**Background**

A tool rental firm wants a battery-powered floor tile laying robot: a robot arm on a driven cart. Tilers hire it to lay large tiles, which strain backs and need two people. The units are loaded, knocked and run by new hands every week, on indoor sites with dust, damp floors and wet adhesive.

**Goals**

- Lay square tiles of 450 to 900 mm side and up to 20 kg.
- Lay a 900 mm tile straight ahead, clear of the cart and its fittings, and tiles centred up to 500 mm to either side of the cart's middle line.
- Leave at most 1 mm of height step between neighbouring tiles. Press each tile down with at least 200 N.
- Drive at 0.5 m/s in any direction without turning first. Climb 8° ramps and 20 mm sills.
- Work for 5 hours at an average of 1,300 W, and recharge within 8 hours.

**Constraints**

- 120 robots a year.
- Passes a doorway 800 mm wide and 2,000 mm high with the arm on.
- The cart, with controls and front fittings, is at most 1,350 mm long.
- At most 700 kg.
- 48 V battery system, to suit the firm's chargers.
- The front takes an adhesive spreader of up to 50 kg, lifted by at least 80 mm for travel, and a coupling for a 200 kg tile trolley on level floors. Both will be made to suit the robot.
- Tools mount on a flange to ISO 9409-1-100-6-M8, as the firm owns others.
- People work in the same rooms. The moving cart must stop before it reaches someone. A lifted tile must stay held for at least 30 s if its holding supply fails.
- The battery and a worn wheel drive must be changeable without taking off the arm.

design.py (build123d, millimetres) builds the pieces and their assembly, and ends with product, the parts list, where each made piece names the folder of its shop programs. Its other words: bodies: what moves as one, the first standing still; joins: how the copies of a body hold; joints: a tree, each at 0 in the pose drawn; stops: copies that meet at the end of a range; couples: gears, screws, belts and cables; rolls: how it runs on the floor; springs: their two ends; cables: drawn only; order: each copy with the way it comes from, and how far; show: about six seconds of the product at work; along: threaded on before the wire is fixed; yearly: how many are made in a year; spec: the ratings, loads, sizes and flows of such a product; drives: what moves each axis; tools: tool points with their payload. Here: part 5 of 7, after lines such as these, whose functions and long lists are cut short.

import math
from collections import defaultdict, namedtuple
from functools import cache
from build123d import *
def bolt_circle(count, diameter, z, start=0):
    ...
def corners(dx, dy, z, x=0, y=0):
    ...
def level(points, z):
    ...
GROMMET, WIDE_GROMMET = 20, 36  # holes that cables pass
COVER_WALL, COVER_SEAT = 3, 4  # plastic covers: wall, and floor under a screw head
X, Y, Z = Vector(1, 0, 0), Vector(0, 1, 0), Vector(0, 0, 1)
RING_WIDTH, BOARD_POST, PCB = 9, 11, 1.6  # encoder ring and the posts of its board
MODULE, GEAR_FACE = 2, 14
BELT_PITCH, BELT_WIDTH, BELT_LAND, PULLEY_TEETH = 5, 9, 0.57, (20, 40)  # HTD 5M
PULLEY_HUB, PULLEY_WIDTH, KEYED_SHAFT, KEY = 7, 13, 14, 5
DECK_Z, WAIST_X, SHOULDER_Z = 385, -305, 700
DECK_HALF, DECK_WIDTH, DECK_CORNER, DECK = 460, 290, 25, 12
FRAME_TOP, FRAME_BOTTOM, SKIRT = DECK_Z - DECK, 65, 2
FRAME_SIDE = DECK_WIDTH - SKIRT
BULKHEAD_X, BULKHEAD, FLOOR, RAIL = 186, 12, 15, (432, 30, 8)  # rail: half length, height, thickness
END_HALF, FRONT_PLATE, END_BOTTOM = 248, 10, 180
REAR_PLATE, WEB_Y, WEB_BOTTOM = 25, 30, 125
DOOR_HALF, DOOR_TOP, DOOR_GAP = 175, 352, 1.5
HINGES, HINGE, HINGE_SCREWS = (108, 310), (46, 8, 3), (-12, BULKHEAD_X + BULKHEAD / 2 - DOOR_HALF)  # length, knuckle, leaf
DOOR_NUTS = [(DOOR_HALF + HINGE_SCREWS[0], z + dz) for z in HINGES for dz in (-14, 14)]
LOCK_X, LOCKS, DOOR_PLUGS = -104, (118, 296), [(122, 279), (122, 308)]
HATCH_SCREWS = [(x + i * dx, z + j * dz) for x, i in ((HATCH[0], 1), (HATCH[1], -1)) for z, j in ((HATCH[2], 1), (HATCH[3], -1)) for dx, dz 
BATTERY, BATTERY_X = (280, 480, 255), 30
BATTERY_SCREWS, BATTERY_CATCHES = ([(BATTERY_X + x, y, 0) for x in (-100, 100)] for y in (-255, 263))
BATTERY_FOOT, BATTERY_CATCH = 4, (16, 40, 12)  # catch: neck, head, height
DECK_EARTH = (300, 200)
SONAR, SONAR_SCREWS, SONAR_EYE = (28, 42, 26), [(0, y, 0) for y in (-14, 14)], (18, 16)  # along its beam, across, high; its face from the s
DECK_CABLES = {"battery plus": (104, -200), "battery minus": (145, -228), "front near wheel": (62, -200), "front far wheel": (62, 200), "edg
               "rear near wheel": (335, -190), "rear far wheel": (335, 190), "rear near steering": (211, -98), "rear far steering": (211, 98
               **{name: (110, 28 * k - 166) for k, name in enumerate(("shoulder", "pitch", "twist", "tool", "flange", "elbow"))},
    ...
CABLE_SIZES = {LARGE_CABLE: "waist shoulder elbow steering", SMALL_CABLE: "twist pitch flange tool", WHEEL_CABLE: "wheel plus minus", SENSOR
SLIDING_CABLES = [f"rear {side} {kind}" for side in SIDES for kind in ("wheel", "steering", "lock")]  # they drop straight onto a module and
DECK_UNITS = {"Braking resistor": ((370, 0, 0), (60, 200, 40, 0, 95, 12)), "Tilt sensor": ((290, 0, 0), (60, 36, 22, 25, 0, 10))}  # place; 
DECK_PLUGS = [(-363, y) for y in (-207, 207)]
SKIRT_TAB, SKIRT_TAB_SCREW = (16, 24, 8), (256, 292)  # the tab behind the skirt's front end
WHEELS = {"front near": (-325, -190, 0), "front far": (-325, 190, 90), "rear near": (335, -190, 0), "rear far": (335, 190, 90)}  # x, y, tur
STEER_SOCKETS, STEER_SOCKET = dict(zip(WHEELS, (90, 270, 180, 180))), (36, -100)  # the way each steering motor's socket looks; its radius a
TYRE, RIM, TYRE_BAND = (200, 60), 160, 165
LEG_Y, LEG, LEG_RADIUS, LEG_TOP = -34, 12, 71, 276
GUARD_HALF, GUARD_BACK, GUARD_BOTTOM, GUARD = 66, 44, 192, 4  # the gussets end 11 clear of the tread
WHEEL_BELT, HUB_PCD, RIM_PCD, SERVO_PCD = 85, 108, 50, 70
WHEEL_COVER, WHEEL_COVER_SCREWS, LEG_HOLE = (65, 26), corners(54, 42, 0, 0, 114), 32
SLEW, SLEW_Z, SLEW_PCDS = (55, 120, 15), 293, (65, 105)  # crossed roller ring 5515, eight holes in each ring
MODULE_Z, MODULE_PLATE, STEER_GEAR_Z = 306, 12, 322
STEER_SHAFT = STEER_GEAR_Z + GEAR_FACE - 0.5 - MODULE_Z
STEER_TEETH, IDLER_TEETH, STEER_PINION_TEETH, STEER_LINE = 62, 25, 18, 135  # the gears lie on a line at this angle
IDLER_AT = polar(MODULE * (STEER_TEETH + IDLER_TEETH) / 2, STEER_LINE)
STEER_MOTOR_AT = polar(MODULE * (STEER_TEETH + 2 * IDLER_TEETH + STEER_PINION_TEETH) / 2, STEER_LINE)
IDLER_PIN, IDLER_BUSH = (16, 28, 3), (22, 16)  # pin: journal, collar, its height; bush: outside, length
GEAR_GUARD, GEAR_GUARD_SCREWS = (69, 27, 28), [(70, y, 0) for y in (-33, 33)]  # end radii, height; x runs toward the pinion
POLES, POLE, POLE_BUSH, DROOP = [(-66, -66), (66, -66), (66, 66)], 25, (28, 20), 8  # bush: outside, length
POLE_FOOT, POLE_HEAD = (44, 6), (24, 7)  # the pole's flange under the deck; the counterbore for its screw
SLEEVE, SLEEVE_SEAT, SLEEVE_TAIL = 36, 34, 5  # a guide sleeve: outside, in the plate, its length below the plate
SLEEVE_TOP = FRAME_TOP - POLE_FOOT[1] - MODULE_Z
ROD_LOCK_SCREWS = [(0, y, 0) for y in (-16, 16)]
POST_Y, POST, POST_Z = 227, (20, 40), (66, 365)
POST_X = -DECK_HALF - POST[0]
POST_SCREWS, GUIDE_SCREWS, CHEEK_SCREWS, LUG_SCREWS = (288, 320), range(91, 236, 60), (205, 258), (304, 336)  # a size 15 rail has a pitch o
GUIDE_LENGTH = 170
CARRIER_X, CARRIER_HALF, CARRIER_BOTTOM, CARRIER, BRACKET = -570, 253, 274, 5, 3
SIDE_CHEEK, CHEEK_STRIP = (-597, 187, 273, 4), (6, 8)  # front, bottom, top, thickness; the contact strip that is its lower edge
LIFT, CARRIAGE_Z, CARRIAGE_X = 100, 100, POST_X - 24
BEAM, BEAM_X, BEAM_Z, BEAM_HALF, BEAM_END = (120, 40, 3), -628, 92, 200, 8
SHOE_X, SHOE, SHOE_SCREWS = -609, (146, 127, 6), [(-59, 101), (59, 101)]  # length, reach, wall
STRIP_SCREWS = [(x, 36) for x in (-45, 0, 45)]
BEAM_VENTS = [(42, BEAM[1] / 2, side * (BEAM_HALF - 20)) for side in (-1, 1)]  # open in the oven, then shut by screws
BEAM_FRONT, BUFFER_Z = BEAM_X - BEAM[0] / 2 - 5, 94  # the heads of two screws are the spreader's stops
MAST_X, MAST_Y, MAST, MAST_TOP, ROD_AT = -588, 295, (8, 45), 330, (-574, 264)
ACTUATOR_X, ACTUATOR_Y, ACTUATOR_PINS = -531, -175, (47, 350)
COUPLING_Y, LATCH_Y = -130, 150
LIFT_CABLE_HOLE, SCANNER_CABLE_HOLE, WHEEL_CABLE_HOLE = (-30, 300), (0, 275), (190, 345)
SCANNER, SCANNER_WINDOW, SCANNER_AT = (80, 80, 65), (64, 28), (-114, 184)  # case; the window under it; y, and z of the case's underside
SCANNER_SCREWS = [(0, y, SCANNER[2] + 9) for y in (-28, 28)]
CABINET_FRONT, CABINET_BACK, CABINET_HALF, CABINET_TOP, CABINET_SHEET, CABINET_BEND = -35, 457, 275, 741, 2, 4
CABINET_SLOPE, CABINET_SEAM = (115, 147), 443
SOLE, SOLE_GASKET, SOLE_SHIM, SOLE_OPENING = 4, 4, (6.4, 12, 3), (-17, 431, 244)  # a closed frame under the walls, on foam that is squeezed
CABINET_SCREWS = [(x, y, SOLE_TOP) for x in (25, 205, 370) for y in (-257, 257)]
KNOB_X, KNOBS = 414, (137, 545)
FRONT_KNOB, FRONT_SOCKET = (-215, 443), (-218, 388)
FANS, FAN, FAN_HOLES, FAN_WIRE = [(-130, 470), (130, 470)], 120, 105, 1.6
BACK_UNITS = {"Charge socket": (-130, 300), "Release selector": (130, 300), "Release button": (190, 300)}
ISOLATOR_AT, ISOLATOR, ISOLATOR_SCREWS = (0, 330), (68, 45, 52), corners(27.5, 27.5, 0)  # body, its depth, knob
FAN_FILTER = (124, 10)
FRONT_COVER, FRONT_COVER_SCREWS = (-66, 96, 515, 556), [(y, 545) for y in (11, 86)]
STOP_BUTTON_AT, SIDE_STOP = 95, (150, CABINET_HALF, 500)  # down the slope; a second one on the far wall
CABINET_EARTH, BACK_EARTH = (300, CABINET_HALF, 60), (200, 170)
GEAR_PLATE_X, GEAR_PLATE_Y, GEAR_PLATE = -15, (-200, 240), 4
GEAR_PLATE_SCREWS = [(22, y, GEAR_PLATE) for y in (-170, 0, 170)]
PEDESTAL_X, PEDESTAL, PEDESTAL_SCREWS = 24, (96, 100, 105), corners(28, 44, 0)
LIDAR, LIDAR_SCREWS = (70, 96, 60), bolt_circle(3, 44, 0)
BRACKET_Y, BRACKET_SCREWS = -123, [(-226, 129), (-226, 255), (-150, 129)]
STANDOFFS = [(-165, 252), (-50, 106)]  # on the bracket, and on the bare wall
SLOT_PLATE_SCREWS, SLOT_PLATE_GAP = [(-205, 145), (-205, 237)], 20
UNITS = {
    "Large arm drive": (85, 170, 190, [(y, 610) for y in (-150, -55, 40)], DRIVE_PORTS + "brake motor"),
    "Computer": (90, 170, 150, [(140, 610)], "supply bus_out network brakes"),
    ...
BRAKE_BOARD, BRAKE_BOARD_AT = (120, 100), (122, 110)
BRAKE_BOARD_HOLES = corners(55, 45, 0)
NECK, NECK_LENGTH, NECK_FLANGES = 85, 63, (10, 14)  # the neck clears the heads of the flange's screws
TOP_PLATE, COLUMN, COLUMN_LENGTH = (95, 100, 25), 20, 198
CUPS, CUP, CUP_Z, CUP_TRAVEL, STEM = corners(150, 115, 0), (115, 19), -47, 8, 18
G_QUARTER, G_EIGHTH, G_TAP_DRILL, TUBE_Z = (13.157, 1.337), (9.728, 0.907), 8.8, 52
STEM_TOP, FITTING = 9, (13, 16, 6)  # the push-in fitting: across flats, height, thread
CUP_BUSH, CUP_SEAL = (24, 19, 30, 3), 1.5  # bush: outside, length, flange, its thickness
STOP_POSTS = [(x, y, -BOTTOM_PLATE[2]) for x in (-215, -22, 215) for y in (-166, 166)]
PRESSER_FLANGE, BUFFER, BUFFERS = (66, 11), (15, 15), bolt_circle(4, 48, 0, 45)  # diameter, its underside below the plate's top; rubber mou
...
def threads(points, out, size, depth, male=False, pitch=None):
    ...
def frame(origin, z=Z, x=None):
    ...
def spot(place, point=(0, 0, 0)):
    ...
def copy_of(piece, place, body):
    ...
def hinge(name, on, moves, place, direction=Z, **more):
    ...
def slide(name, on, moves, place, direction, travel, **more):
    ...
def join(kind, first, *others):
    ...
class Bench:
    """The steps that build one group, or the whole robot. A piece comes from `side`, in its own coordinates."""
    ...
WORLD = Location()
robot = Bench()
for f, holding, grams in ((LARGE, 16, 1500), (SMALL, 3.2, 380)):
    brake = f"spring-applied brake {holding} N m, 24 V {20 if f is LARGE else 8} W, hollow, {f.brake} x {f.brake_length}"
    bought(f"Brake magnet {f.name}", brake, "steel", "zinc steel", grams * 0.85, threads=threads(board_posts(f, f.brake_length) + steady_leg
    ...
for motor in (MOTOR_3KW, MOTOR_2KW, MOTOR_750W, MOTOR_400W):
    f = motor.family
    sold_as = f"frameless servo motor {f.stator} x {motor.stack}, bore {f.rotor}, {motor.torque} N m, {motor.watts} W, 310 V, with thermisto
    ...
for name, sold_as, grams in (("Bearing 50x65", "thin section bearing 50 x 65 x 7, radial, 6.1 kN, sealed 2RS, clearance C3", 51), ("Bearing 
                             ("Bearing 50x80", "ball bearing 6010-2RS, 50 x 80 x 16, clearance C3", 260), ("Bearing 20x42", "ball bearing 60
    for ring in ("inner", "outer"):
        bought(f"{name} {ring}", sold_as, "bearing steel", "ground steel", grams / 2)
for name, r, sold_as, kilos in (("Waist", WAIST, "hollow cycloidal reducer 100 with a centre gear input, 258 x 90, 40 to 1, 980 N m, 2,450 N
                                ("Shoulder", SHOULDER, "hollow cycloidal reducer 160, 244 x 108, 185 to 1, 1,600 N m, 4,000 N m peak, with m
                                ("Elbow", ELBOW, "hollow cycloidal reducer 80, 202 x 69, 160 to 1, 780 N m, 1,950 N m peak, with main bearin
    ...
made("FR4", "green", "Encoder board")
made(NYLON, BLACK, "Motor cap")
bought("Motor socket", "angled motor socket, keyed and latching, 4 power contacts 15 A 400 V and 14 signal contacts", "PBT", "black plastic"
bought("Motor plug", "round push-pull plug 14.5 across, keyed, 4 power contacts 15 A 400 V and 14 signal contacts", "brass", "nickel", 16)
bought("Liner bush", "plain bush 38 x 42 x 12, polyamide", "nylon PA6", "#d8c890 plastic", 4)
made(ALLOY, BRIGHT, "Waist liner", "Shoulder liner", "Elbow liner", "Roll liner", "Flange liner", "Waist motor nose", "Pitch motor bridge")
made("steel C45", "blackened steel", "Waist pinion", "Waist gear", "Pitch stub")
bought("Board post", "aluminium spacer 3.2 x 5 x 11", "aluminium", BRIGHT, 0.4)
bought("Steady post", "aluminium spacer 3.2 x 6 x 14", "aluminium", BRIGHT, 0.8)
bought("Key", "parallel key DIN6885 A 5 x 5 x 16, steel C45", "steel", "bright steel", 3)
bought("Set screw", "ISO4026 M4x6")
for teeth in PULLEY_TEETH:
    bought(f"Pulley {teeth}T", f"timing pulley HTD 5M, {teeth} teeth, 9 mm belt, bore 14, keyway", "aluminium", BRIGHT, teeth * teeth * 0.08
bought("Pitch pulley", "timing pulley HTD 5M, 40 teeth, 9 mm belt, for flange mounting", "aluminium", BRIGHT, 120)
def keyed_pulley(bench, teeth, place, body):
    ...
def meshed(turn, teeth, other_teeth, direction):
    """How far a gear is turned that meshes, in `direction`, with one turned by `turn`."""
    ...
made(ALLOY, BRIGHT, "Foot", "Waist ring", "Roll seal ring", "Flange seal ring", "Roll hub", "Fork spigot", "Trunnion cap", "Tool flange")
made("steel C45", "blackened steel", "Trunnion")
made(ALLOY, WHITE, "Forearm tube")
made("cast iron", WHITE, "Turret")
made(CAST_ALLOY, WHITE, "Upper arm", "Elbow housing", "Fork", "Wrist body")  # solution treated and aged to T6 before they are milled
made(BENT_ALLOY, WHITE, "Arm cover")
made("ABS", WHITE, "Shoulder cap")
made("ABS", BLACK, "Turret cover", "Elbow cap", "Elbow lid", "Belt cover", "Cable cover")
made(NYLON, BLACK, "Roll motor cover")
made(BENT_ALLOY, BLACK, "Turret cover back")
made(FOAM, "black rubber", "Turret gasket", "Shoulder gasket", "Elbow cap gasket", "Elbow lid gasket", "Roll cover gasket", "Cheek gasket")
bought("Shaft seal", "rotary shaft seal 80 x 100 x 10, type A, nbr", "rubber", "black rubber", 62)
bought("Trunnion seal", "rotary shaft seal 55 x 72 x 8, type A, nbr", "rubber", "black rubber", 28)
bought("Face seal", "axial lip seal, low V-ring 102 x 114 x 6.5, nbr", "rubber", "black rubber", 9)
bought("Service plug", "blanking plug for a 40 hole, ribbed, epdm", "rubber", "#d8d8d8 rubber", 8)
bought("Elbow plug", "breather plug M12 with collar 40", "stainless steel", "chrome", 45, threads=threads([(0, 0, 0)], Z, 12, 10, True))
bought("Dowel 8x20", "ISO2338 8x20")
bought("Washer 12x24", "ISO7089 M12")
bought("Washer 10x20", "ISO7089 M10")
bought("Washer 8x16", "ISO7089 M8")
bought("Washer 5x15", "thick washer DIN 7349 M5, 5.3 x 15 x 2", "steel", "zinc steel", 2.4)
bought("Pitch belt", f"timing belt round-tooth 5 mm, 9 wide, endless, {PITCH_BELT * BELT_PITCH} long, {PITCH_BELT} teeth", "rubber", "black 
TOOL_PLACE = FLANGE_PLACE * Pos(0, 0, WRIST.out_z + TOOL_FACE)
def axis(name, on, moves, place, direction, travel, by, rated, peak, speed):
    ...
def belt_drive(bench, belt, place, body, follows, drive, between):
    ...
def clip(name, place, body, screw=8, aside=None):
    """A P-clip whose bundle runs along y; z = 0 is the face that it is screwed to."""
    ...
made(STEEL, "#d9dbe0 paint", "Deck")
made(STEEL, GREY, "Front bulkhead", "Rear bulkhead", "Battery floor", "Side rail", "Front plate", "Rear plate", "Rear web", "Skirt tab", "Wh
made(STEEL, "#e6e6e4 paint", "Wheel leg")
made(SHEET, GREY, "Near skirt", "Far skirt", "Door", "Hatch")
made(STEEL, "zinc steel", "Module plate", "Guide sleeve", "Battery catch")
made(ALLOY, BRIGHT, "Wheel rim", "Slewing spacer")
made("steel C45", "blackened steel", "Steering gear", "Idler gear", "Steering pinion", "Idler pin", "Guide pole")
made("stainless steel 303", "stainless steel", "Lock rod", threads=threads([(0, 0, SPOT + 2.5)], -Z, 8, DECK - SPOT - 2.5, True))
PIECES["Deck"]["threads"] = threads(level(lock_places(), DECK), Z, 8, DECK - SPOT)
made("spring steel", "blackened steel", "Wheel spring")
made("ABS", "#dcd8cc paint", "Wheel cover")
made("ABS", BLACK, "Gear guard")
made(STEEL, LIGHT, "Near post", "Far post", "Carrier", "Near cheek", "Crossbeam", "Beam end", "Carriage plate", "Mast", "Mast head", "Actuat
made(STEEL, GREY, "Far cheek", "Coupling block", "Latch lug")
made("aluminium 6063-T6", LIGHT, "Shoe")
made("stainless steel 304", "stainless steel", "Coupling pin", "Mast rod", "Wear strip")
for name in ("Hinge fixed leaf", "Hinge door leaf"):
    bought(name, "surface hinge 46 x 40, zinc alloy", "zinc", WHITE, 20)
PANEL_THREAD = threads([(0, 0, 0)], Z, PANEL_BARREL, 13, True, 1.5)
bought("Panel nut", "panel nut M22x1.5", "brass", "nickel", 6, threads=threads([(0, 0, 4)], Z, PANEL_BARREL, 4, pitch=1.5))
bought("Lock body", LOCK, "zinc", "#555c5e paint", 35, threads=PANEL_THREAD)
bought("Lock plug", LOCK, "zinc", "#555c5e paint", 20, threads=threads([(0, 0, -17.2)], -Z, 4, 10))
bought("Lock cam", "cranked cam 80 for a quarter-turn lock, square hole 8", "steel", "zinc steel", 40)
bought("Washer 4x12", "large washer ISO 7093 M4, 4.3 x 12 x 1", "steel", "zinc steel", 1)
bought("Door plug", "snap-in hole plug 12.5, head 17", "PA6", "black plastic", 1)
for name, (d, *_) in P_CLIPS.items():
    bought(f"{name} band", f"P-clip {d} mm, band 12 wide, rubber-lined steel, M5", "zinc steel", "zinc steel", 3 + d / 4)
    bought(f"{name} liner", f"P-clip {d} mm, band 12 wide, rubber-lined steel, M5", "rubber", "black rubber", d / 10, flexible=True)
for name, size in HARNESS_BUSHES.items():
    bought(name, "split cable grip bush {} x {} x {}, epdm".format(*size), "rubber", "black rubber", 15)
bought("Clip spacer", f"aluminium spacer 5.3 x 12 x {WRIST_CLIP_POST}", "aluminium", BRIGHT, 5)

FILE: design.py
bought("Cable tie", "cable tie 200 x 4.8", "PA6", "black plastic", 1, flexible=True)
bought("Deck plug", "screw plug M12 with collar 30", "stainless steel", "chrome", 30, threads=threads([(0, 0, 0)], Z, 12, 10, True))
bought("Deck edging", "safety contact edge 12 x 8, self-adhesive, 24 V, with lead and end resistor", "rubber", "black rubber", 310)
for name, length, finish in (("Near", 135, "#b4bbbf rubber"), ("Far", 220, "#84908f rubber")):
    bought(f"{name} cheek strip", f"safety contact strip 6 x 8, {length} long, self-adhesive, trips at 10 N, with lead and end resistor", "rubber", finish, length / 16)
bought("Safety scanner", "safety laser scanner 80 x 80 x 95, 275 degrees, protective field 5 m, PL d, 24 V 4 W, with switched fields", "PC and aluminium", "#3a3d42 paint", 500)
bought("Sonar", "safety ultrasonic sensor 28 x 42 x 26, protective field 2.5 m, PL d, 24 V", "PBT", "black plastic", 60)
bought("Battery", "lithium iron phosphate battery pack 48 V 170 Ah, with management, protection and thermistors", "steel and cells", "#2c4a78 paint", 70000)
SLEWING = "slewing bearing with crossed rollers and through holes, bore 55, 120 across, 15 high, 29.5 kN"
bought("Slewing ring inner", SLEWING, "bearing steel", "ground steel", 380)
bought("Slewing ring outer", SLEWING, "bearing steel", "ground steel", 620)
bought("Pole bush", "wrapped plain bush 25 x 28 x 20, steel-backed with a PTFE lining", "steel", "tin", 19)
bought("Rod lock", "rod lock for a 12 rod, spring-applied, holds 4 kN both ways, released by 24 V 8 W, with a switch on its jaws", "steel", "blackened steel", 330, threads=threads(ROD_LOCK_SCREWS, -Z, 6, 12))
bought("Pole screw", "button head screw M12 x 20, 10.9", "steel", "zinc steel", 28, threads=threads([(0, 0, 0)], Z, 12, 20, True))
bought("Idler bush", "sintered bronze bush 16 x 22 x 16", "sintered bronze", "bronze", 19)
bought("Washer 8x34", "shaft end washer 8.4 x 34 x 3", "steel", "zinc steel", 20)
STEER_MOTOR = "servo gear motor 60, 48 V 200 W, planetary 50 to 1, 26 N m, with brake and absolute encoder"
bought("Steering motor case", STEER_MOTOR, "aluminium and steel", BLACK, 2230, threads=threads(bolt_circle(4, 52, 0, 45), Z, 5, 10))
bought("Steering motor shaft", STEER_MOTOR, "steel", "bright steel", 72, threads=threads([(0, 0, STEER_SHAFT)], Z, 5, 10))
bought("Washer 5x20", "shaft end washer 5.3 x 20 x 1.5", "steel", "zinc steel", 3.5)
WHEEL_MOTOR = "servo motor 60, 48 V 400 W, 1.27 N m, with spring-applied brake, encoder and a fixed lead of 2 m with plug"
bought("Wheel motor case", WHEEL_MOTOR, "aluminium and steel", BLACK, 1670, threads=threads(bolt_circle(4, SERVO_PCD, 0, 45), Z, 5, 10))
bought("Wheel motor shaft", WHEEL_MOTOR, "steel", "bright steel", 76)
HUB_GEAR = "planetary wheel gearbox 90, 25 to 1, 110 N m, with tapered roller bearings, 6.5 kN radial, sealed"
bought("Hub gear case", HUB_GEAR, "steel", "grey steel", 1900, threads=threads(bolt_circle(6, HUB_PCD, 0), Z, 5, 9))
bought("Hub gear output", HUB_GEAR, "steel", "bright steel", 700, threads=threads(bolt_circle(6, RIM_PCD, -48), -Z, 6, 13))

bought("Hub gear input", HUB_GEAR, "steel", "bright steel", 76)
BAND_TYRE = "band tyre 200 x 60, bore 160, treaded rubber on a steel band"
bought("Tyre", BAND_TYRE, "rubber", "black rubber", 700)
bought("Tyre band", BAND_TYRE, "steel", "bright steel", 600)
bought("Wheel belt", f"timing belt round-tooth 5 mm, 9 wide, endless, {WHEEL_BELT * BELT_PITCH} long, {WHEEL_BELT} teeth", "rubber", "black rubber", 14)
GUIDE = f"profile rail and carriage 15, standard, {GUIDE_LENGTH} long, 11.4 kN"
bought("Guide rail", GUIDE, "bearing steel", "ground steel", 270)
bought("Guide carriage", GUIDE, "bearing steel", "ground steel", 170, threads=threads([(24, y, z) for y, z, _ in corners(13, 13, 0)], X, 4, 6))
ACTUATOR = "electric linear actuator 24 V, 750 N, 20 mm/s, stroke 100, self-locking, with end switches"
bought("Actuator case", ACTUATOR, "aluminium", BRIGHT, 850)
bought("Actuator rod", ACTUATOR, "stainless steel", "stainless steel", 200)
bought("Actuator spacer", "spacer sleeve 8.4 x 16 x 13", "steel", "zinc steel", 15)
ROLLING = []
NEAR_SIDE = frame((0, -DECK_WIDTH, 0), -Y, X)


def weld_frame():
    """Fillet welds, MIG, left out beside the poles; then the deck's seats are milled, and the frame is powder coated."""
    deck = robot.put("Deck", Pos(0, 0, FRAME_TOP), "frame")
    rails = [robot.put("Side rail", frame((0, y, FRAME_TOP), -Y, X), "frame", -Y) for y in (RAIL[2] - FRAME_SIDE, FRAME_SIDE)]
    walls = [robot.put(name, frame((x, 0, 0), X, Y), "frame", -Y) for name, x in (("Front bulkhead", -BULKHEAD_X - BULKHEAD), ("Rear bulkhead", BULKHEAD_X))]
    ends = [robot.put(name, frame((x, 0, 0), X, Y), "frame", -Y) for name, x in (("Front plate", -DECK_HALF), ("Rear plate", DECK_HALF - REAR_PLATE))]
    join("weld", deck, *rails, *walls, *ends)
    join("weld", ends[0], *robot.step([copy_of("Skirt tab", frame((SKIRT - DECK_HALF, side * SKIRT_TAB_SCREW[0], SKIRT_TAB_SCREW[1]), X, Y), "frame") for side in (-1, 1)], WORLD, -X, 30))
    for y in (-WEB_Y, WEB_Y + REAR_PLATE):
        join("weld", robot.put("Rear web", frame((0, y, 0), -Y, X), "frame", -Y, 260), deck, walls[1], ends[1])
    join("weld", robot.put("Battery floor", Pos(0, 0, FRAME_BOTTOM), "frame", -Z), *walls)
    return deck


def fit_frame():
    """The poles float in their holes until they are tightened, with a module plate on them as a gauge."""
    for place in sonar_places().values():
        robot.put("Sonar", place, "frame", Z, 30)
        robot.screws(4, 30, place, level(SONAR_SCREWS, SONAR[2] - 5), Z, "frame")
    robot.step([copy_of("Guide pole", Pos(*p, FRAME_TOP), "frame") for p in pole_places()], WORLD, -Z, 30)
    robot.several("Pole screw", WORLD, level(pole_places(), DECK_Z - POLE_HEAD[1]), Z, "frame", 25)
    robot.step([copy_of("Lock rod", Pos(*p, FRAME_TOP), "frame") for p in lock_places()], WORLD, -Z, 30)
    robot.several("Deck plug", WORLD, level(DECK_PLUGS, DECK_Z), Z, "frame", 15)
    for name, x, y, side in deck_clips():
        clip(name, frame((x, y, FRAME_TOP), -Z, Y * side), "frame", aside=lambda p: [(0, 0, 100), (DECK_WIDTH, 0, 0)])
    for d, kinds in CABLE_SIZES.items():  # a cable's plug passes the bare hole; the seal is slit, and is laid round the cable afterwards
        holes = {name: (*at, DECK_Z) for name, at in DECK_CABLES.items() if name.split()[-1] in kinds.split()}
        bought(piece := f"Cable seal {d}", f"slit cable entry grommet for a {GROMMET} hole in {DECK} thick, grips a {d} cable, IP65, epdm", "rubber", "black rubber", 6)
        robot.several(piece, WORLD, [at for name, at in holes.items() if name not in SLIDING_CABLES], Z, "frame", DECK + 6)
        if sliding := [at for name, at in holes.items() if name in SLIDING_CABLES]:
            bought(piece := f"Membrane grommet {d}", f"slit membrane grommet for a {GROMMET} hole in {DECK} thick, a {d} cable turns and slides in it, IP54, epdm", "rubber", "black rubber", 4)
            robot.several(piece, WORLD, sliding, Z, "frame", DECK + 6)
    robot.grommets(WIDE_GROMMET, BULKHEAD, WORLD, [(-BULKHEAD_X, side * WHEEL_CABLE_HOLE[0], WHEEL_CABLE_HOLE[1]) for side in (-1, 1)], X, "frame")
    robot.grommets(GROMMET, FRONT_PLATE, WORLD, [(-DECK_HALF, *hole) for hole in (LIFT_CABLE_HOLE, SCANNER_CABLE_HOLE)], -X, "frame")
    robot.several("Battery catch", WORLD, level(BATTERY_CATCHES, FRAME_BOTTOM + FLOOR), Z, "frame", 10)
    robot.screws(8, 25, WORLD, level(BATTERY_CATCHES, FRAME_BOTTOM + FLOOR + BATTERY_CATCH[2]), Z, "frame")


def fit_wheel(name, x, y, turn):
    carrier, fork, wheel = f"{name} module", f"{name} fork", f"{name} wheel"
    base = Pos(x, y, 0)
    plate_frame, axle = base * Rot(0, 0, turn), base * frame((0, LEG_Y, TYRE[0] / 2), -Y, X)
    motor = axle * Pos(0, wheel_motor_y(), 0)

    legs = Bench(fork)
    leg = legs.put("Wheel leg", axle, fork)
    guards = legs.step([copy_of("Wheel guard", base * frame((x, 0, 0), X, Y), fork) for x in (-GUARD_HALF, GUARD_HALF - GUARD)], base, Y, 100)
    table = legs.put("Turntable", base * Pos(0, 0, LEG_TOP), fork)
    join("weld", leg, *guards, table)
    join("weld", table, *guards)
    keyed = axle * Rot(0, 0, 27)  # the pulley's set screw looks between two screw heads
    _, output, shaft = legs.step([copy_of("Hub gear case", axle, fork), copy_of("Hub gear output", axle, wheel), copy_of("Hub gear input", keyed, f"{name} pulley")], axle, -Z, 120)
    legs.screws(5, 20, axle, bolt_circle(6, HUB_PCD, LEG), Z, fork)
    by = [copy_of("Wheel motor case", motor, fork), copy_of("Wheel motor shaft", motor * Rot(0, 0, 9), f"{name} rotor")]
    legs.step(by, motor, -Z, 130)
    legs.several("Washer 5x15", motor, bolt_circle(4, SERVO_PCD, LEG, 45), Z, fork, 20)
    legs.screws(5, 20, motor, bolt_circle(4, SERVO_PCD, LEG + 2, 45), Z, fork)
    rim_place, tyred = base * frame((0, -TYRE[1] / 2, TYRE[0] / 2), Y, X), Bench(wheel)
    rim = tyred.put("Wheel rim", rim_place, wheel)
    band, tyre = tyred.unit([("Tyre band", wheel), ("Tyre", wheel)], rim_place)
    join("glue", rim, band)  # retaining compound over the whole seat; rim and tyre are changed as one
    legs.take(tyred, rim_place, Z, 140)
    legs.screws(6, 20, rim_place, bolt_circle(6, RIM_PCD, 54), Z, wheel)
    pulleys = [keyed_pulley(legs, PULLEY_TEETH[0], motor * Pos(0, 0, LEG + 1) * Rot(0, 0, 9), f"{name} rotor"), keyed_pulley(legs, PULLEY_TEETH[1], keyed * Pos(0, 0, LEG + 1), f"{name} pulley")]
    belt_drive(legs, "Wheel belt", axle * Pos(0, 0, LEG + 1 + PULLEY_HUB + PULLEY_WIDTH / 2) * Rot(0, 0, 90), fork, f"{name} rotor", f"{name} pulley", pulleys)
    legs.put("Wheel cover", axle * Pos(0, 0, LEG), fork, Z, 50)
    legs.screws(4, 14, axle, level(WHEEL_COVER_SCREWS, LEG + COVER_SEAT), Z, fork)
    legs.put("Slewing spacer", base * Pos(0, 0, LEG_TOP + LEG), fork, Z, 30)

    module, top = Bench(carrier), MODULE_Z + MODULE_PLATE
    plate = module.put("Module plate", plate_frame * Pos(0, 0, MODULE_Z), carrier)
    sleeves = module.several("Guide sleeve", plate_frame, level(POLES, MODULE_Z), Z, carrier, 30)
    join("weld", plate, *sleeves)  # from below; the sleeves are bored afterwards
    for z, out in ((SLEEVE_TOP - 1.5 - POLE_BUSH[1], Z), (POLE_BUSH[1] + 0.5 - SLEEVE_TAIL, -Z)):
        for sleeve, bush in zip(sleeves, module.several("Pole bush", plate_frame, level(POLES, MODULE_Z + z), out, carrier, 30)):
            join("press", sleeve, bush)
    module.step([copy_of("Slewing ring outer", plate_frame * Pos(0, 0, SLEW_Z), carrier), copy_of("Slewing ring inner", base * Pos(0, 0, SLEW_Z), fork)], base, -Z, 40)
    module.screws(5, 16, plate_frame, bolt_circle(8, SLEW_PCDS[1], SLEW_Z + 5.5), -Z, carrier)
    lock_seat = lock_seats()[y > 0]
    module.put("Rod lock", plate_frame * Pos(0, 0, top) * lock_seat, carrier, Z, 30)
    module.screws(6, 22, plate_frame, level(lock_screws(lock_seat), MODULE_Z), -Z, carrier)
    idler_turn = meshed(-turn, STEER_TEETH, IDLER_TEETH, STEER_LINE)
    idler_place = plate_frame * Pos(*IDLER_AT, STEER_GEAR_Z) * Rot(0, 0, idler_turn)
    pinion_place = plate_frame * Pos(*STEER_MOTOR_AT, STEER_GEAR_Z) * Rot(0, 0, meshed(idler_turn, IDLER_TEETH, STEER_PINION_TEETH, STEER_LINE))
    steer_by = [copy_of("Steering motor case", plate_frame * Pos(*STEER_MOTOR_AT, MODULE_Z) * Rot(0, 0, STEER_SOCKETS[name] - turn), carrier), copy_of("Steering motor shaft", pinion_place * Pos(0, 0, MODULE_Z - STEER_GEAR_Z), f"{name} pinion")]
    module.step(steer_by, base, -Z, 60)
    module.screws(5, 20, plate_frame, steer_motor_screws(top), Z, carrier, "ISO10642")
    module.take(legs, base, -Z, 220)
    gear = module.put("Steering gear", base * Pos(0, 0, STEER_GEAR_Z), fork, Z, 50)
    module.screws(5, 50, base, bolt_circle(8, SLEW_PCDS[0], STEER_GEAR_Z + GEAR_FACE - 7), Z, fork)
    bushed, pin_place = Bench(f"{name} idler"), plate_frame * Pos(*IDLER_AT, top)
    module.put("Idler pin", pin_place, carrier, Z, 20)
    join("press", idler := bushed.put("Idler gear", idler_place, f"{name} idler"), bushed.put("Idler bush", pin_place * Pos(0, 0, IDLER_PIN[2] + 0.1), f"{name} idler", -Z, 30))
    module.take(bushed, base, Z, 40)
    module.screws(10, 30, pin_place, [(0, 0, IDLER_PIN_LENGTH)], Z, carrier, "ISO7380")
    pinion = module.put("Steering pinion", pinion_place, f"{name} pinion", Z, 30)
    module.put("Washer 5x20", pinion_place * Pos(0, 0, GEAR_FACE + 0.01), f"{name} pinion", Z, 20)
    module.screws(5, 10, pinion_place, [(0, 0, GEAR_FACE + 1.51)], Z, f"{name} pinion", "ISO7380")
    guard_place = plate_frame * Pos(0, 0, top) * Rot(0, 0, STEER_LINE)
    module.put("Gear guard", guard_place, carrier, Z, 40)
    module.screws(4, 12, guard_place, level(GEAR_GUARD_SCREWS, COVER_SEAT), Z, carrier, travel=40)

    pole = f"Guide pole-{1 + len(POLES) * list(WHEELS).index(name)}"
    springs = robot.step([copy_of("Wheel spring", plate_frame * Pos(*p, top), carrier) for p in POLES], base, -Z, 90)
    robot.take(module, base, -Z, 360)
    past_wheel = lambda p: [(p[0] / 4, p[1] / 4, 0), (0, 0, -300)]
    washers = robot.sideways("Washer 8x34", plate_frame, level(POLES, FRAME_TOP + POLE_END), -Z, "frame", 5, past_wheel)
    robot.screws(8, 12, plate_frame, level(POLES, FRAME_TOP + POLE_END - 3), -Z, "frame", "ISO7380", aside=past_wheel)  # the fork is steered aside for the driver

    # On a flat floor the poles' flanges rest on the sleeves. Over a hollow, the module's 210 N of weight and 115 N of its springs push the
    # unloaded wheel down to the floor. The rod lock is open only while the cart drives: once it stands, each module is held where it is
    slide(f"{name} suspension", "frame", carrier, plate_frame * Pos(*POLES[0], top), Z, [-DROOP, 0])
    STOPS.extend({"joint": f"{name} suspension", "at": end, "between": [sleeves[0], other]} for end, other in ((-DROOP, washers[0]), (0, pole)))
    SPRINGS.extend({"copy": spring, "from": [carrier, spot(plate_frame, (*p, top))], "to": ["frame", spot(plate_frame, (*p, MODULE_Z + SLEEVE_TOP))]} for spring, p in zip(springs, POLES))
    axis(f"{name} steering", carrier, fork, base * Pos(0, 0, SLEW_Z + SLEW[2] / 2), Z, [-100, 100], steer_by, 80, 160, 60)  # 26 N m x 62 / 18 x 0.9
    hinge(f"{name} idler", carrier, f"{name} idler", idler_place)
    hinge(f"{name} pinion", carrier, f"{name} pinion", pinion_place)
    hinge(wheel, fork, wheel, axle * Pos(0, 0, -30))
    hinge(f"{name} pulley", fork, f"{name} pulley", axle)
    hinge(f"{name} rotor", fork, f"{name} rotor", motor)
    DRIVES.append({"joint": wheel, "by": by, "rated": 56, "peak": 160, "speed": 290, "brake": True})
    COUPLES.extend([{"follows": f"{name} idler", "drive": f"{name} steering", "ratio": -STEER_TEETH / IDLER_TEETH, "between": [idler, gear]},
                    {"follows": f"{name} pinion", "drive": f"{name} idler", "ratio": -IDLER_TEETH / STEER_PINION_TEETH, "between": [pinion, idler]},
                    {"follows": f"{name} pulley", "drive": wheel, "ratio": 25, "between": [shaft, output], "unit": True}])
    ROLLING.append([wheel, tyre])


def panel_mount(bench, piece, place, sheet, body="frame"):
    name = bench.put(piece, place, body, Z, 70)
    bench.put("Panel nut", place * frame((0, 0, -sheet), -Z, X), body, Z, 55)
    return name


def fit_skirts(deck):
    robot.put("Battery", Pos(BATTERY_X, 0, FRAME_BOTTOM + FLOOR), "frame", -Y, 620)
    robot.screws(8, 16, WORLD, level(BATTERY_SCREWS, FRAME_BOTTOM + FLOOR + BATTERY_FOOT), Z, "frame", aside=lambda p: [(0, p[1] / 3, 0)])
    skirts = []
    for name, side in (("Near skirt", -1), ("Far skirt", 1)):
        skirts.append(robot.put(name, Pos(0, side * DECK_WIDTH, 0), "frame", Y * side, 60))
        robot.screws(4, 10, WORLD, [(x, side * DECK_WIDTH, z) for x, z in skirt_screws()], Y * side, "frame", "ISO7380")
        robot.screws(4, 10, WORLD, [(-DECK_HALF, side * SKIRT_TAB_SCREW[0], SKIRT_TAB_SCREW[1])], -X, "frame", "ISO7380")
    door = Bench("door")
    leaf = door.put("Door", NEAR_SIDE * Pos(0, 0, -SKIRT), "door")
    for size, points in ((3, HATCH_SCREWS), (4, DOOR_NUTS)):
        door.clinch(size, NEAR_SIDE, level(points, -SKIRT), -Z, leaf, "door")
    door.put("Hatch", NEAR_SIDE, "door", Z, 20)
    door.screws(3, 6, NEAR_SIDE, level(HATCH_SCREWS, SKIRT), Z, "door", "ISO7380")
    join("snap", leaf, *door.several("Door plug", NEAR_SIDE, level(DOOR_PLUGS, 0), Z, "door", 14))
    for z, lock, sense in zip(LOCKS, ("lower lock", "upper lock"), (-1, 1)):
        place = NEAR_SIDE * Pos(LOCK_X, z, 0)
        parts = door.unit([("Lock body", "door"), ("Lock plug", lock)], place, Z, 40)
        door.put("Panel nut", place * frame((0, 0, -SKIRT), -Z, X), "door", Z, 30)
        door.put("Lock cam", place, lock, -Z, 20)
        door.several("Washer 4x12", place, [(0, 0, -17.2)], -Z, lock, 10)
        door.screws(4, 8, place, [(0, 0, -18.2)], -Z, lock, "ISO7380")
        hinge(lock, "door", lock, place, Z * sense, range=[0, 90], holds_by=parts)
    robot.bring(door, turn={"at": [DOOR_GAP - DOOR_HALF, -DECK_WIDTH, 0], "axis": [0, 0, -1], "angle": 10}, path=[[15, -2, 0], [0, -80, 0]])
    for z in HINGES:
        place = NEAR_SIDE * Pos(DOOR_HALF, z, 0)
        robot.unit([("Hinge fixed leaf", "frame"), ("Hinge door leaf", "door")], place, Z, 30)
        for x, length, body in zip(HINGE_SCREWS, (8, 12), ("door", "frame")):
            robot.screws(4, length, place, [(x, y, HINGE[2]) for y in (-14, 14)], Z, body, "ISO7380")
    hinge("door", "frame", "door", NEAR_SIDE * Pos(DOOR_HALF, HINGES[0], HINGE[1] / 2 + 0.5), Y, range=[0, 170], after={"lower lock": 90, "upper lock": 90}, holds_by="hand")
    robot.steps.append({"put": [edging := copy_of("Deck edging", Pos(0, 0, FRAME_TOP), "frame")], "in_place": "wound"})  # laid round the deck's edge
    join("glue", deck, edging)


def fit_fixture():
    lift, carriages = Bench("lift frame"), []
    beam = lift.put("Crossbeam", frame((BEAM_X, 0, BEAM_Z), -Y, X), "lift")
    for side, name in ((-1, "Near"), (1, "Far")):
        post = Pos(POST_X, side * POST_Y, 0)
        robot.put(f"{name} post", post, "frame", -X)
        robot.screws(8, 30, post, [(0, 0, z) for z in POST_SCREWS], -X, "frame")
        facing = post * Rot(0, 0, 180)
        carriages.append(robot.step([copy_of("Guide rail", facing, "frame"), copy_of("Guide carriage", facing * Pos(0, 0, CARRIAGE_Z), "lift")], facing, X, 40))
        robot.screws(4, 16, facing, [(9, 0, z) for z in GUIDE_SCREWS[1:]], X, "frame")
        robot.screws(4, 16, facing, [(9, 0, GUIDE_SCREWS[0])], X, "frame")
        robot.steps[-1]["aside"] = {carriages[-1][1]: [0, 0, LIFT / 2]}
        end = lift.put("Beam end", frame((SHOE_X, side * BEAM_HALF + BEAM_END * (side > 0), 0), -Y, X), "lift", Z * -side, 40)
        plate = lift.put("Carriage plate", frame((CARRIAGE_X - BEAM_END * (side > 0), side * POST_Y, CARRIAGE_Z), X * side, Y * side), "lift", Z * side, 40)
        join("weld", end, beam, plate)
    lift.screws(4, 6, frame((BEAM_X, 0, BEAM_Z), -Y, X), BEAM_VENTS, Y, "lift", "ISO7380")
    robot.take(lift, WORLD, -X, 100)
    robot.screws(4, 8, WORLD, [(BEAM_FRONT, side * (BEAM_HALF + BEAM_END / 2), BUFFER_Z) for side in (-1, 1)], -X, "lift")
    for side in (-1, 1):
        robot.screws(4, 12, WORLD, [(CARRIAGE_X - BEAM_END, y, z) for y, z, _ in corners(13, 13, 0, side * POST_Y, CARRIAGE_Z)], -X, "lift")
        place, shoe = Pos(SHOE_X, side * (BEAM_HALF + BEAM_END), 0) * Rot(0, 0, 90 - 90 * side), Bench(f"shoe {side + 2}")
        shoe.put("Shoe", place, "lift")
        strip = place * (frame((0, SHOE[1], 0), Y, -X) if side < 0 else frame((0, 0, 0), -Y, X))  # the spreader slides on these
        shoe.put("Wear strip", strip, "lift", Z, 20)
        shoe.screws(4, 8, strip, level(STRIP_SCREWS, 2), Z, "lift", "ISO7380")
        if side > 0:
            shoe.put("Mast", Pos(MAST_X, MAST_Y, MAST_TOP - MAST_LENGTH), "lift")
            shoe.put("Mast rod", Pos(*ROD_AT, MAST_TOP - MAST_LENGTH), "lift")
            shoe.screws(4, 16, WORLD, mast_screws(6), -Z, "lift", "ISO10642")
            shoe.put("Mast head", Pos(MAST_X, MAST_Y, MAST_TOP), "lift")
            shoe.screws(4, 12, WORLD, mast_screws(MAST_TOP + 4), Z, "lift")
        robot.take(shoe, place, Y, 100)
        robot.screws(6, 14, place, [(x, SHOE[2], z) for x, z in SHOE_SCREWS], Y, "lift")
    inner = POST[1] / 2 - POST_Y
    robot.put("Actuator lug", frame((ACTUATOR_X, inner + 20, ACTUATOR_PINS[1]), -Y, X), "frame", -Z, 40)
    robot.screws(8, 30, WORLD, [(POST_X + POST[0] / 2, inner + 20, z) for z in LUG_SCREWS], Y, "frame")
    robot.several("Actuator spacer", WORLD, [(ACTUATOR_X, -BEAM_HALF, ACTUATOR_PINS[0])], Y, "lift", 20)
    by = robot.unit([("Actuator case", "frame"), ("Actuator rod", "lift")], Pos(ACTUATOR_X, ACTUATOR_Y, ACTUATOR_PINS[1]), Y, 60)
    for z, length, body in zip(ACTUATOR_PINS, (45, 40), ("lift", "frame")):
        robot.screws(8, length, WORLD, [(ACTUATOR_X, ACTUATOR_Y + 12, z)], Y, body)
    slide("lift", "frame", "lift", Pos(CARRIAGE_X, -POST_Y, CARRIAGE_Z), Z, [0, LIFT])
    STOPS.extend({"joint": "lift", "at": end, "between": by} for end in (0, LIFT))
    DRIVES.append({"joint": "lift", "by": by, "rated": 750, "peak": 1000, "speed": 20, "brake": True})  # its screw locks itself, and it has no brake of its own

    robot.put("Safety scanner", scanner := Pos(-DECK_HALF, *SCANNER_AT), "frame", -X, 60)
    robot.screws(5, 12, scanner * Pos(-4, 0, 0), SCANNER_SCREWS, -X, "frame")
    outer, t = POST_Y + POST[1] / 2, SIDE_CHEEK[3]
    for name, side, place, way_in, travel in (("Near", -1, frame((POST_X, -outer, 0), -Y, X), -Y, 40), ("Far", 1, Pos(POST_X, outer, 0), -X, 160)):
        guarded = Bench(f"{name.lower()} cheek")
        join("glue", guarded.put(f"{name} cheek", place, "frame"), guarded.put(f"{name} cheek strip", Pos(POST_X, side * outer, 0), "frame", -Z, 15))
        robot.take(guarded, WORLD, way_in, travel)
    for side in (-1, 1):
        robot.screws(6, 12, WORLD, [(POST_X + POST[0] / 2, side * (outer + t), z) for z in CHEEK_SCREWS], Y * side, "frame", "ISO7380")
    hood, face = Bench("carrier"), Pos(CARRIER_X, 0, 0)
    hood.put("Carrier", face, "frame")
    hood.put("Coupling block", face * Pos(0, COUPLING_Y, 0), "frame", -X, 30)
    hood.screws(5, 12, face * Pos(CARRIER, 0, 0), coupling_screws()[0], X, "frame")
    hood.several("Coupling pin", face, [(-45, COUPLING_Y, 270)], -X, "frame", 30)
    hood.put("Latch lug", face * Pos(0, LATCH_Y, 0), "frame", -X, 30)
    hood.screws(5, 8, face * Pos(-BRACKET, 0, 0), coupling_screws()[1], -X, "frame")
    robot.take(hood, WORLD, Z, 130)
    robot.screws(6, 16, WORLD, [(POST_X + POST[0] / 2, side * POST_Y, POST_Z[1] + CARRIER) for side in (-1, 1)], Z, "frame", "ISO7380")


PIECES["Coupling pin"]["threads"] = threads([(0, 0, -3)], Z, 10, 13, True)
PIECES["Coupling block"]["threads"] = threads([(-45, 0, 270)], -X, 10, 18)


# ---- Cabinet and gripper
made(SHEET, WHITE, "Cabinet shell", "Cabinet roof", "Cabinet back", "Front cover")
made(SHEET, WHITE, "Cabinet frame")
made(STEEL, WHITE, "Cabinet sole")
made(FOAM, "black rubber", "Cabinet gasket")
made(STEEL, "zinc steel", "Gear plate")
made(SHEET, LIGHT, "Harness bracket", "Slot plate")
made(NYLON, "#e4e4e0 paint", "Lidar pedestal")
made("FR4", "green", "Brake board", "Gripper board")
made(ALLOY, BRIGHT, "Gripper neck", "Top plate", "Column", "Strut", "Bottom plate", "Stop post", "Press plate", "Boom", "Hood post", "Vibrator post")
made(BENT_ALLOY, "#e2e2e2 paint", "Presser hood", "Equipment box", "Camera hood", "Cable guard")
made("stainless steel 303", "stainless steel", "Cup stem", threads=threads([(0, 0, CUP_Z + CUP[1] + CUP_SEAL - 2.5)], Z, G_QUARTER[0], 8.5, True, G_QUARTER[1])
     + threads([(0, 0, STEM_TOP)], Z, G_EIGHTH[0], FITTING[2] + 2, pitch=G_EIGHTH[1]))
made("stainless steel 304", "stainless steel", "Cup spring")
PIECES["Stop post"]["threads"] = threads([(0, 0, -2.5)], Z, 8, 8.5, True)
PIECES["Bottom plate"]["threads"] = threads(STOP_POSTS, -Z, 8, 12)

for name, sold_as, finish, grams in (
        ("Large arm drive", "servo drive 310 V DC bus, 3 kW, 14 A rated, 42 A peak, 24 V logic, EtherCAT, with safe torque off, safe position from two encoder channels, and encoder battery", "#3a3d42 plastic", 2600),
        ("Small arm drive", "servo drive 310 V DC bus, 750 W, 4 A rated, 12 A peak, 24 V logic, EtherCAT, with safe torque off, safe position from two encoder channels, and encoder battery", "#3a3d42 plastic", 1000),
        ("Wheel drive", "two-axis servo drive 48 V, 12 A rated, 36 A peak each, 24 V logic, EtherCAT, with safe torque off, three brake outputs and a release input", "#2a5c9a paint", 800),
        ("Lift drive", "dc motor drive 24 V 8 A, EtherCAT, with safe torque off", "#2a5c9a paint", 200),
        ("Computer", "fanless industrial computer 24 V 60 W, EtherCAT master", BRIGHT, 2400),
        ("Main fuse", "fuse holder with fuse 200 A 80 V DC", "black plastic", 200),
        ("Fuse block", "distribution block 80 V DC with a minus bar, six branch fuses (4 x 40 A, 30 A, 20 A) and an ideal diode in the 30 A branch", "black plastic", 450),
        ("Earth bar", "earth terminal block, 8 ways, 16 mm2", "#5a9a2c plastic", 150),
        ("Contactor", "dc contactor 200 A, coil 24 V, with mirror contact and precharge resistor", "black plastic", 550),
        ("Safety relay", "two-channel safety relay 24 V, 4 contacts 8 A", "#e8c01c plastic", 280),
        ("Safety controller", "programmable safety controller 24 V, safety over EtherCAT, with inputs for stop buttons, contact edges, a scanner and six sonars", "#e8c01c plastic", 520),
        ("Circuit breaker", "electronic circuit breaker 24 V, 12 channels, each set from 1 to 8 A", "#3a3d42 plastic", 300),
        ("Tool terminal", "terminal module, two 24 V rails and Ethernet to one hybrid socket", "#3a3d42 plastic", 80),
        ("Converter", "dc converter 48 V to 24 V, 25 A", BRIGHT, 1100),
        ("Network switch", "Ethernet switch 24 V, 8 ports, with wireless link", "#3a3d42 paint", 400),
        ("Arm supply", "bidirectional dc converter 48 V to 310 V, 5 kW, 9 kW peak, isolated, with insulation monitor", BRIGHT, 9500)):
    bought(name, sold_as, "electronics in a case", finish, grams)
bought("Fan guard", "wire finger guard for a 120 fan", "steel", "zinc steel", 35)
bought("Fan", "axial fan 120 x 120 x 25, 24 V 4 W, 135 m3/h, with threaded inserts", "PBT", "black plastic", 160, threads=threads(corners(FAN_HOLES / 2, FAN_HOLES / 2, 0), -Z, 4, 25))
bought("Stop button", "red mushroom emergency stop for a 22 hole, one-piece, latching, two NC contacts 24 V 3 A", "PA6", "#c8201a plastic", 60, threads=PANEL_THREAD)
bought("Isolator", "battery isolator switch 60 V 275 A, 68 x 68, two M10 studs, for mounting behind a panel", "PA6", "#c8201a plastic", 330, threads=threads(ISOLATOR_SCREWS, Z, 4, 12))
bought("Release selector", "selector switch 22 mm, 24 V 2 A, 8 positions", "PA6", "black plastic", 55, threads=PANEL_THREAD)
bought("Release button", "push button 22 mm, momentary, 24 V 3 A", "PA6", "#e8c01c plastic", 35, threads=PANEL_THREAD)
bought("Socket cap", "push-on sealing cap 24, epdm", "rubber", "black rubber", 3)
bought("Fan filter", "louvred filter cassette for a 120 fan, with G3 mat, IP54", "PA6", "black plastic", 55)
bought("Braking resistor", "braking resistor 22 ohm, 300 W, in an aluminium case, with thermal cut-out", "aluminium", BRIGHT, 800)
bought("Tilt sensor", "two-channel safety inclinometer 24 V", "aluminium", "#151515 paint", 120)
bought("Tool socket", "hybrid socket block, keyed and latching, 4 power contacts 10 A and Ethernet", "PBT", "black plastic", 50)
bought("Splitter", "passive distributor, 12 keyed M8 sockets in three groups, 24 V 4 A, IP67", "PBT", "black plastic", 90)
bought("Mode switch", "selector switch 22 mm, 24 V, 3 positions", "PA6", "black plastic", 45, threads=PANEL_THREAD)
bought("Charge socket", "charging socket 22 mm, 60 V 30 A, keyed", "brass", "nickel", 45, threads=PANEL_THREAD)
bought("Service socket", "Ethernet panel socket 22 mm, square bezel", "PA6", "black plastic", 25, threads=PANEL_THREAD)
bought("Box socket", "sensor panel socket 22 mm, keyed", "brass", "nickel", 40, threads=PANEL_THREAD)
bought("Earth stud", "STUD M5x12")
bought("Earth nut", "ISO4032 M5")
bought("Ring terminal", "crimp ring terminal M5, 6 mm2", "copper", "tin", 2)
bought("Back seal", "hollow sponge door seal 17 x 18, self-adhesive, joined to a frame 542 x 566, epdm", "rubber", "black rubber", 140)
bought("Sole spacer", "stainless spacer {} x {} x {}".format(*SOLE_SHIM), "stainless steel", "stainless steel", 2)
bought("Filter mat", "filter mat G3, 440 x 84 x 10", "foam", "#d8d8d0 plastic", 12)
bought("Knob screw", "panel screw M5 x 8, black head 19 with a pin-hexagon socket", "steel and PA6", "black plastic", 4, threads=threads([(0, 0, 0)], Z, 5, 8, True))
bought("Lidar", "laser scanner 360 degrees, 24 V 8 W, Ethernet", "PC and aluminium", "#101010 plastic", 600, threads=threads(LIDAR_SCREWS, -Z, 4, 9))
bought("Plate spacer", f"aluminium spacer 4.3 x 10 x {SLOT_PLATE_GAP}", "aluminium", BRIGHT, 3)
bought("Suction cup", "vacuum suction cup 115 mm, flat, nitrile on an aluminium plate, G1/4 female, 350 N", "rubber NBR", "#7d8488 rubber", 150, threads=threads([(0, 0, CUP[1])], Z, G_QUARTER[0], 12, pitch=G_QUARTER[1]))
bought("Cup bush", "flanged sintered bush 18 x 24 x 22, oil-soaked", "sintered bronze", "bronze", 34)
bought("Cup seal", "copper sealing washer for G1/4, 13.3 x 17.9 x 1.5", "copper", "copper", 1.5)
PRESSER = "electric press actuator 24 V, 250 N, 20 mm/s, stroke 20, self-locking, guided against turning, with load cell"
bought("Presser case", PRESSER, "aluminium", BLACK, 900)
bought("Presser rod", PRESSER, "stainless steel", "stainless steel", 400, threads=threads(level(BUFFERS, -PRESSER_FLANGE[1]), -Z, 4, PRESSER_FLANGE[1] - 0.5))
# 4 x 45 N/mm: with a tile under the pads they tune the plate to 15 Hz, and of the vibrators' 400 N at 100 Hz about 10 N reach the gripper
bought("Rubber mount", "rubber buffer mount 15 x 15 M4, stud 10 mm and tapped hole, 40 Shore", "rubber", "black rubber", 6, threads=threads([(0, 0, 0)], Z, 4, 10, True) + threads([(0, 0, BUFFER[1])], Z, 4, 4.5))
bought("Press pad", "self-adhesive rubber pad 20 x 3, nbr 80 Shore", "rubber", "black rubber", 1)
bought("Vibrator", "vibration motor 24 V 10 W, 6000 rpm, 100 N, with foot", "steel", "#151515 paint", 220)
bought("Vacuum pump", "diaphragm vacuum pump 24 V 30 W, 20 l/min, for 8 mm tube", "aluminium", "#3a3d42 paint", 900)
bought("Vacuum tank", "vacuum reservoir 1 l, 78 x 74 x 230, with a check valve in the pump's port and a sealed flange for a valve", "aluminium", BRIGHT, 480,
       threads=threads([(x, 0, z) for x, z, _ in TANK_SCREWS], Y, 4, 10) + threads(tank_valve_screws(), X, 4, 10))
bought("Cup manifold", "vacuum manifold, four push-in ports for 8 mm tube, each with a flow valve that shuts to a 0.4 bleed when its cup is open, M10x1 outlet", "aluminium", BRIGHT, 130,
       threads=threads([(0, 0, MANIFOLD[2] + 10)], Z, 10, 10, True, 1))
bought("Tube fitting", "push-in fitting, straight, G1/8 with sealing ring, for 8 mm tube", "brass", "nickel", 12, threads=threads([(0, 0, 0)], Z, G_EIGHTH[0], FITTING[2], True, G_EIGHTH[1]))
bought("Vacuum filter", "vacuum filter 30 x 36 with water trap and membrane, M10x1 to 8 mm tube", "PC", "clear", 30, threads=threads([(0, 0, 0)], -Z, 10, 11, pitch=1))
bought("Release valve", "solenoid valve 3/2, 24 V 3 W, normally holding, flange-mounted, with vacuum switch, vent silencer and a push-in port for 8 mm tube", "aluminium", BRIGHT, 130)
bought("Edge light", "LED line light 108 mm, 24 V 3 W", "aluminium", "#151515 paint", 110, threads=threads(beside([(0, 0, 0)], 18), -Z, 4, 8))
bought("Range sensor", "laser distance sensor 24 V, 0.02 mm, RS-485", "aluminium", WHITE, 260, threads=threads([(x, 12, 0) for x in (-12, 12)], -Z, 4, 8))
bought("Height detector", "laser plane detector on a stem, M6, 24 V, RS-485", "stainless steel", "chrome", 80, threads=threads([(0, 0, 0)], Z, 6, 10, True))
bought("Camera", "industrial camera with lens, 24 V 4 W, Ethernet", "aluminium", BRIGHT, 320, threads=threads(beside([(0, 0, 0)], 0, 12), Z, 4, 8) + threads([(0, 0, -84)], Z, 40, 10, True, 0.75))
bought("Ring light", "LED ring light 80, 24 V 5 W, on the lens thread", "aluminium", "#151515 paint", 120, threads=threads([(0, 0, -84)], Z, 40, 10, pitch=0.75))
bought("Side camera", "board camera in a stick-on bezel 30 x 30, 5 V", "PC", "#10141e plastic", 12)
bought("Vision unit", "vision processor 24 V 15 W, with Ethernet switch and RS-485 master", "aluminium", "#b9c0cc paint", 450, threads=threads(beside([(0, 0, 0)], 0, 30), -Z, 4, 10))
bought("Level sensor", "two-axis inclinometer 24 V, 0.01 degree", "aluminium", "#151515 paint", 250, threads=threads(beside([(0, 0, 0)], 0, 30), -Z, 4, 10))
bought("Antenna", "rod antenna 300 mm for a 22 mm hole", "PC", "black plastic", 70, threads=PANEL_THREAD)
ON_DECK = Pos(0, 0, DECK_Z)
EARTH_PLACES = [ON_DECK * frame((*DECK_EARTH, 0), Z, -X), ON_DECK * frame(Vector(CABINET_EARTH) - Y * CABINET_SHEET, -Y, Z), ON_DECK * frame((CABINET_BACK - CABINET_SHEET, *BACK_EARTH), -X, Z)]
GEAR_FACE_PLACE = ON_DECK * frame((GEAR_PLATE_X + GEAR_PLATE, 0, 0), X, Y)
STOP_PLACES = [ON_DECK * stop_button_place().location, ON_DECK * frame(SIDE_STOP, Y)]
GRIPPER_PLACE = Pos(*spot(TOOL_PLACE, (0, 0, NECK_LENGTH + TOP_PLATE[2] + COLUMN_LENGTH)))
BOOM_TOP = GRIPPER_PLACE * Pos(0, 0, COLUMN_LENGTH + TOP_PLATE[2] + BOOM[3])


def board_on_posts(bench, piece, place, holes, body):
    bench.several("Board post", place, holes, Z, body, 20)
    bench.put(piece, place * Pos(0, 0, BOARD_POST), body, Z, 30)
    bench.screws(3, 20 if body == "gripper" else 16, place, level(holes, BOARD_POST + PCB), Z, body)


def earth_stud(bench, sheet, place):
    """`place` is on the sheet's inner face, which is left bare there."""
    join("press", sheet, bench.put("Earth stud", place * Pos(0, 0, -CABINET_SHEET), "frame", -Z, 15))
    bench.put("Ring terminal", place, "frame", Z, 15)
    bench.put("Earth nut", place * Pos(0, 0, 1), "frame", Z, 15)


def fit_cabinet(deck):
    join("glue", deck, robot.put("Cabinet gasket", ON_DECK, "frame", Z, 30))
    robot.several("Sole spacer", ON_DECK, level(CABINET_SCREWS, 0), Z, "frame", 10)
    robot.put("Ring terminal", EARTH_PLACES[0], "frame", Z, 15)
    robot.screws(5, 10, EARTH_PLACES[0], [(0, 0, 1)], Z, "frame")
    robot.put("Gear plate", ON_DECK, "frame", X, 100)
    robot.screws(6, 14, ON_DECK, GEAR_PLATE_SCREWS, Z, "frame")
    for name, (_, _, _, places, _) in UNITS.items():
        robot.step([copy_of(name, GEAR_FACE_PLACE * Pos(*p), "frame") for p in places], WORLD, X, 250)
    robot.screws(4, 8, GEAR_FACE_PLACE, level([p for name in UNITS for p in unit_screws(name)], 3), Z, "frame", travel=250)
    board_on_posts(robot, "Brake board", GEAR_FACE_PLACE * Pos(*BRAKE_BOARD_AT), BRAKE_BOARD_HOLES, "frame")
    robot.several("Plate spacer", ON_DECK, deck_unit_screws(0), Z, "frame", 10)  # these two stand clear of the deck
    for name, (at, _) in DECK_UNITS.items():
        robot.put(name, ON_DECK * Pos(*at) * Pos(0, 0, SLOT_PLATE_GAP), "frame", Z, 30)
    robot.screws(4, 35, ON_DECK, deck_unit_screws(SLOT_PLATE_GAP + 6), Z, "frame")

    shell, front = Bench("cabinet"), ON_DECK * frame((CABINET_FRONT, 0, 0), -X, -Y)
    walls = shell.put("Cabinet shell", ON_DECK, "frame")
    sole = shell.put("Cabinet sole", ON_DECK * Pos(0, 0, SOLE_SHIM[2]), "frame", -Z, 30)
    jambs = shell.put("Cabinet frame", ON_DECK * frame((CABINET_SEAM - CABINET_SHEET, 0, 0), X, Y), "frame", Z, 60)
    roof = shell.put("Cabinet roof", ON_DECK, "frame")
    join("weld", walls, roof, sole, jambs)  # TIG, tight all round, ground flush
    join("weld", jambs, roof, sole)
    shell.clinch(4, ON_DECK, [(CABINET_FRONT + CABINET_SHEET, *p) for p in BRACKET_SCREWS + STANDOFFS + SLOT_PLATE_SCREWS + FRONT_COVER_SCREWS], X, walls, "frame")
    shell.put("Front cover", ON_DECK * frame((CABINET_FRONT - CABINET_SHEET, 0, 0), X, Y), "frame", -Z, 10)
    shell.screws(4, 8, ON_DECK, [(CABINET_FRONT - CABINET_SHEET, *p) for p in FRONT_COVER_SCREWS], -X, "frame", "ISO7380")
    earth_stud(shell, walls, EARTH_PLACES[1])
    for place in STOP_PLACES:
        panel_mount(shell, "Stop button", place, CABINET_SHEET)
    for piece, (y, z) in (("Mode switch", FRONT_KNOB), ("Service socket", FRONT_SOCKET)):
        panel_mount(shell, piece, front * Pos(-y, z), CABINET_SHEET)
    robot.take(shell, WORLD, Z, 760)
    robot.screws(6, 16, ON_DECK, CABINET_SCREWS, Z, "frame", aside=lambda p: [(420 - p[0], 0, 0), (0, -p[1] / 4, 120), (150, 0, 0)])
    top = ON_DECK * Pos(PEDESTAL_X, 0, CABINET_TOP)
    robot.grommets(GROMMET, CABINET_SHEET + GEAR_PLATE, top, [(0, 0, 0)], Z, "frame")
    lidar = Bench("lidar")
    lidar.put("Lidar pedestal", top, "frame")
    lidar.put("Lidar", top * Pos(0, 0, PEDESTAL[2]), "frame")
    lidar.screws(4, 12, top, level(LIDAR_SCREWS, PEDESTAL[2] - 6), -Z, "frame")
    robot.take(lidar, WORLD, Z, 50)
    robot.screws(4, 10, top, level(PEDESTAL_SCREWS, COVER_SEAT), Z, "frame", travel=180)

    face = ON_DECK * Pos(CABINET_FRONT, 0, 0)
    robot.put("Harness bracket", face, "frame", -Y, 200)
    robot.screws(4, 8, face, [(-BRACKET, *p) for p in BRACKET_SCREWS], -X, "frame", "ISO7380")
    robot.several("Plate spacer", face, [(-BRACKET, *p) for p in SLOT_PLATE_SCREWS], -X, "frame", 10)
    robot.put("Slot plate", face * frame((-BRACKET - SLOT_PLATE_GAP - 2, 0, 0), X, Y), "frame", -Z, 10)
    robot.screws(4, 30, face, [(-BRACKET - SLOT_PLATE_GAP - 2, *p) for p in SLOT_PLATE_SCREWS], -X, "frame", "ISO7380")
    standoffs = [(x, *p) for x, p in zip((-BRACKET, 0), STANDOFFS)]
    robot.several("Plate spacer", face, standoffs, -X, "frame", 10)
    robot.screws(4, 30, face, [(x - SLOT_PLATE_GAP, y, z) for x, y, z in standoffs], -X, "frame", "ISO7380")

    back, outside = Bench("cabinet back"), ON_DECK * frame((CABINET_BACK, 0, 0), X, Y)
    panel = back.put("Cabinet back", ON_DECK * Pos(CABINET_BACK, 0, 0), "frame")
    for side in (-1, 1):
        back.clinch(5, ON_DECK, [(KNOB_X, side * (CABINET_HALF - 2 * CABINET_SHEET), z) for z in KNOBS], Y * -side, panel, "frame")
    earth_stud(back, panel, EARTH_PLACES[2])
    join("glue", panel, back.put("Back seal", ON_DECK * frame((CABINET_BACK - CABINET_SHEET, 0, 0), -X, -Y), "frame", Z, 70))
    join("glue", panel, back.put("Filter mat", ON_DECK * Pos(CABINET_BACK - CABINET_SHEET, 0, 0), "frame", -X, 30))  # on self-adhesive hook tape
    back.step([copy_of("Fan", outside * frame((*p, -CABINET_SHEET), -Z, X), "frame") for p in FANS], WORLD, -X, 80)
    back.several("Fan filter", outside, level(FANS, 0), Z, "frame", 20)  # the fans blow inward, so air leaves by every gap and only filtered air comes in
    back.screws(4, 20, outside, level(fan_screws(), FAN_FILTER[1]), Z, "frame")
    back.step([copy_of("Fan guard", outside * frame((*p, -CABINET_SHEET - 25), -Z, X), "frame") for p in FANS], WORLD, -X, 30)
    back.screws(4, 10, outside, level(fan_screws(), -CABINET_SHEET - 25 - FAN_WIRE), -Z, "frame", "ISO7380")
    for piece, p in BACK_UNITS.items():
        panel_mount(back, piece, outside * Pos(*p), CABINET_SHEET)
    join("press", "Charge socket-1", back.put("Socket cap", outside * Pos(*BACK_UNITS["Charge socket"]), "frame", Z, 10))
    back.put("Isolator", outside * Pos(*ISOLATOR_AT, -CABINET_SHEET), "frame", -Z, 40)
    back.screws(4, 10, outside * Pos(*ISOLATOR_AT), ISOLATOR_SCREWS, Z, "frame", "ISO7380")
    robot.take(back, WORLD, X, 100)
    for side in (-1, 1):
        robot.several("Knob screw", ON_DECK, [(KNOB_X, side * CABINET_HALF, z) for z in KNOBS], Y * side, "frame", 15)
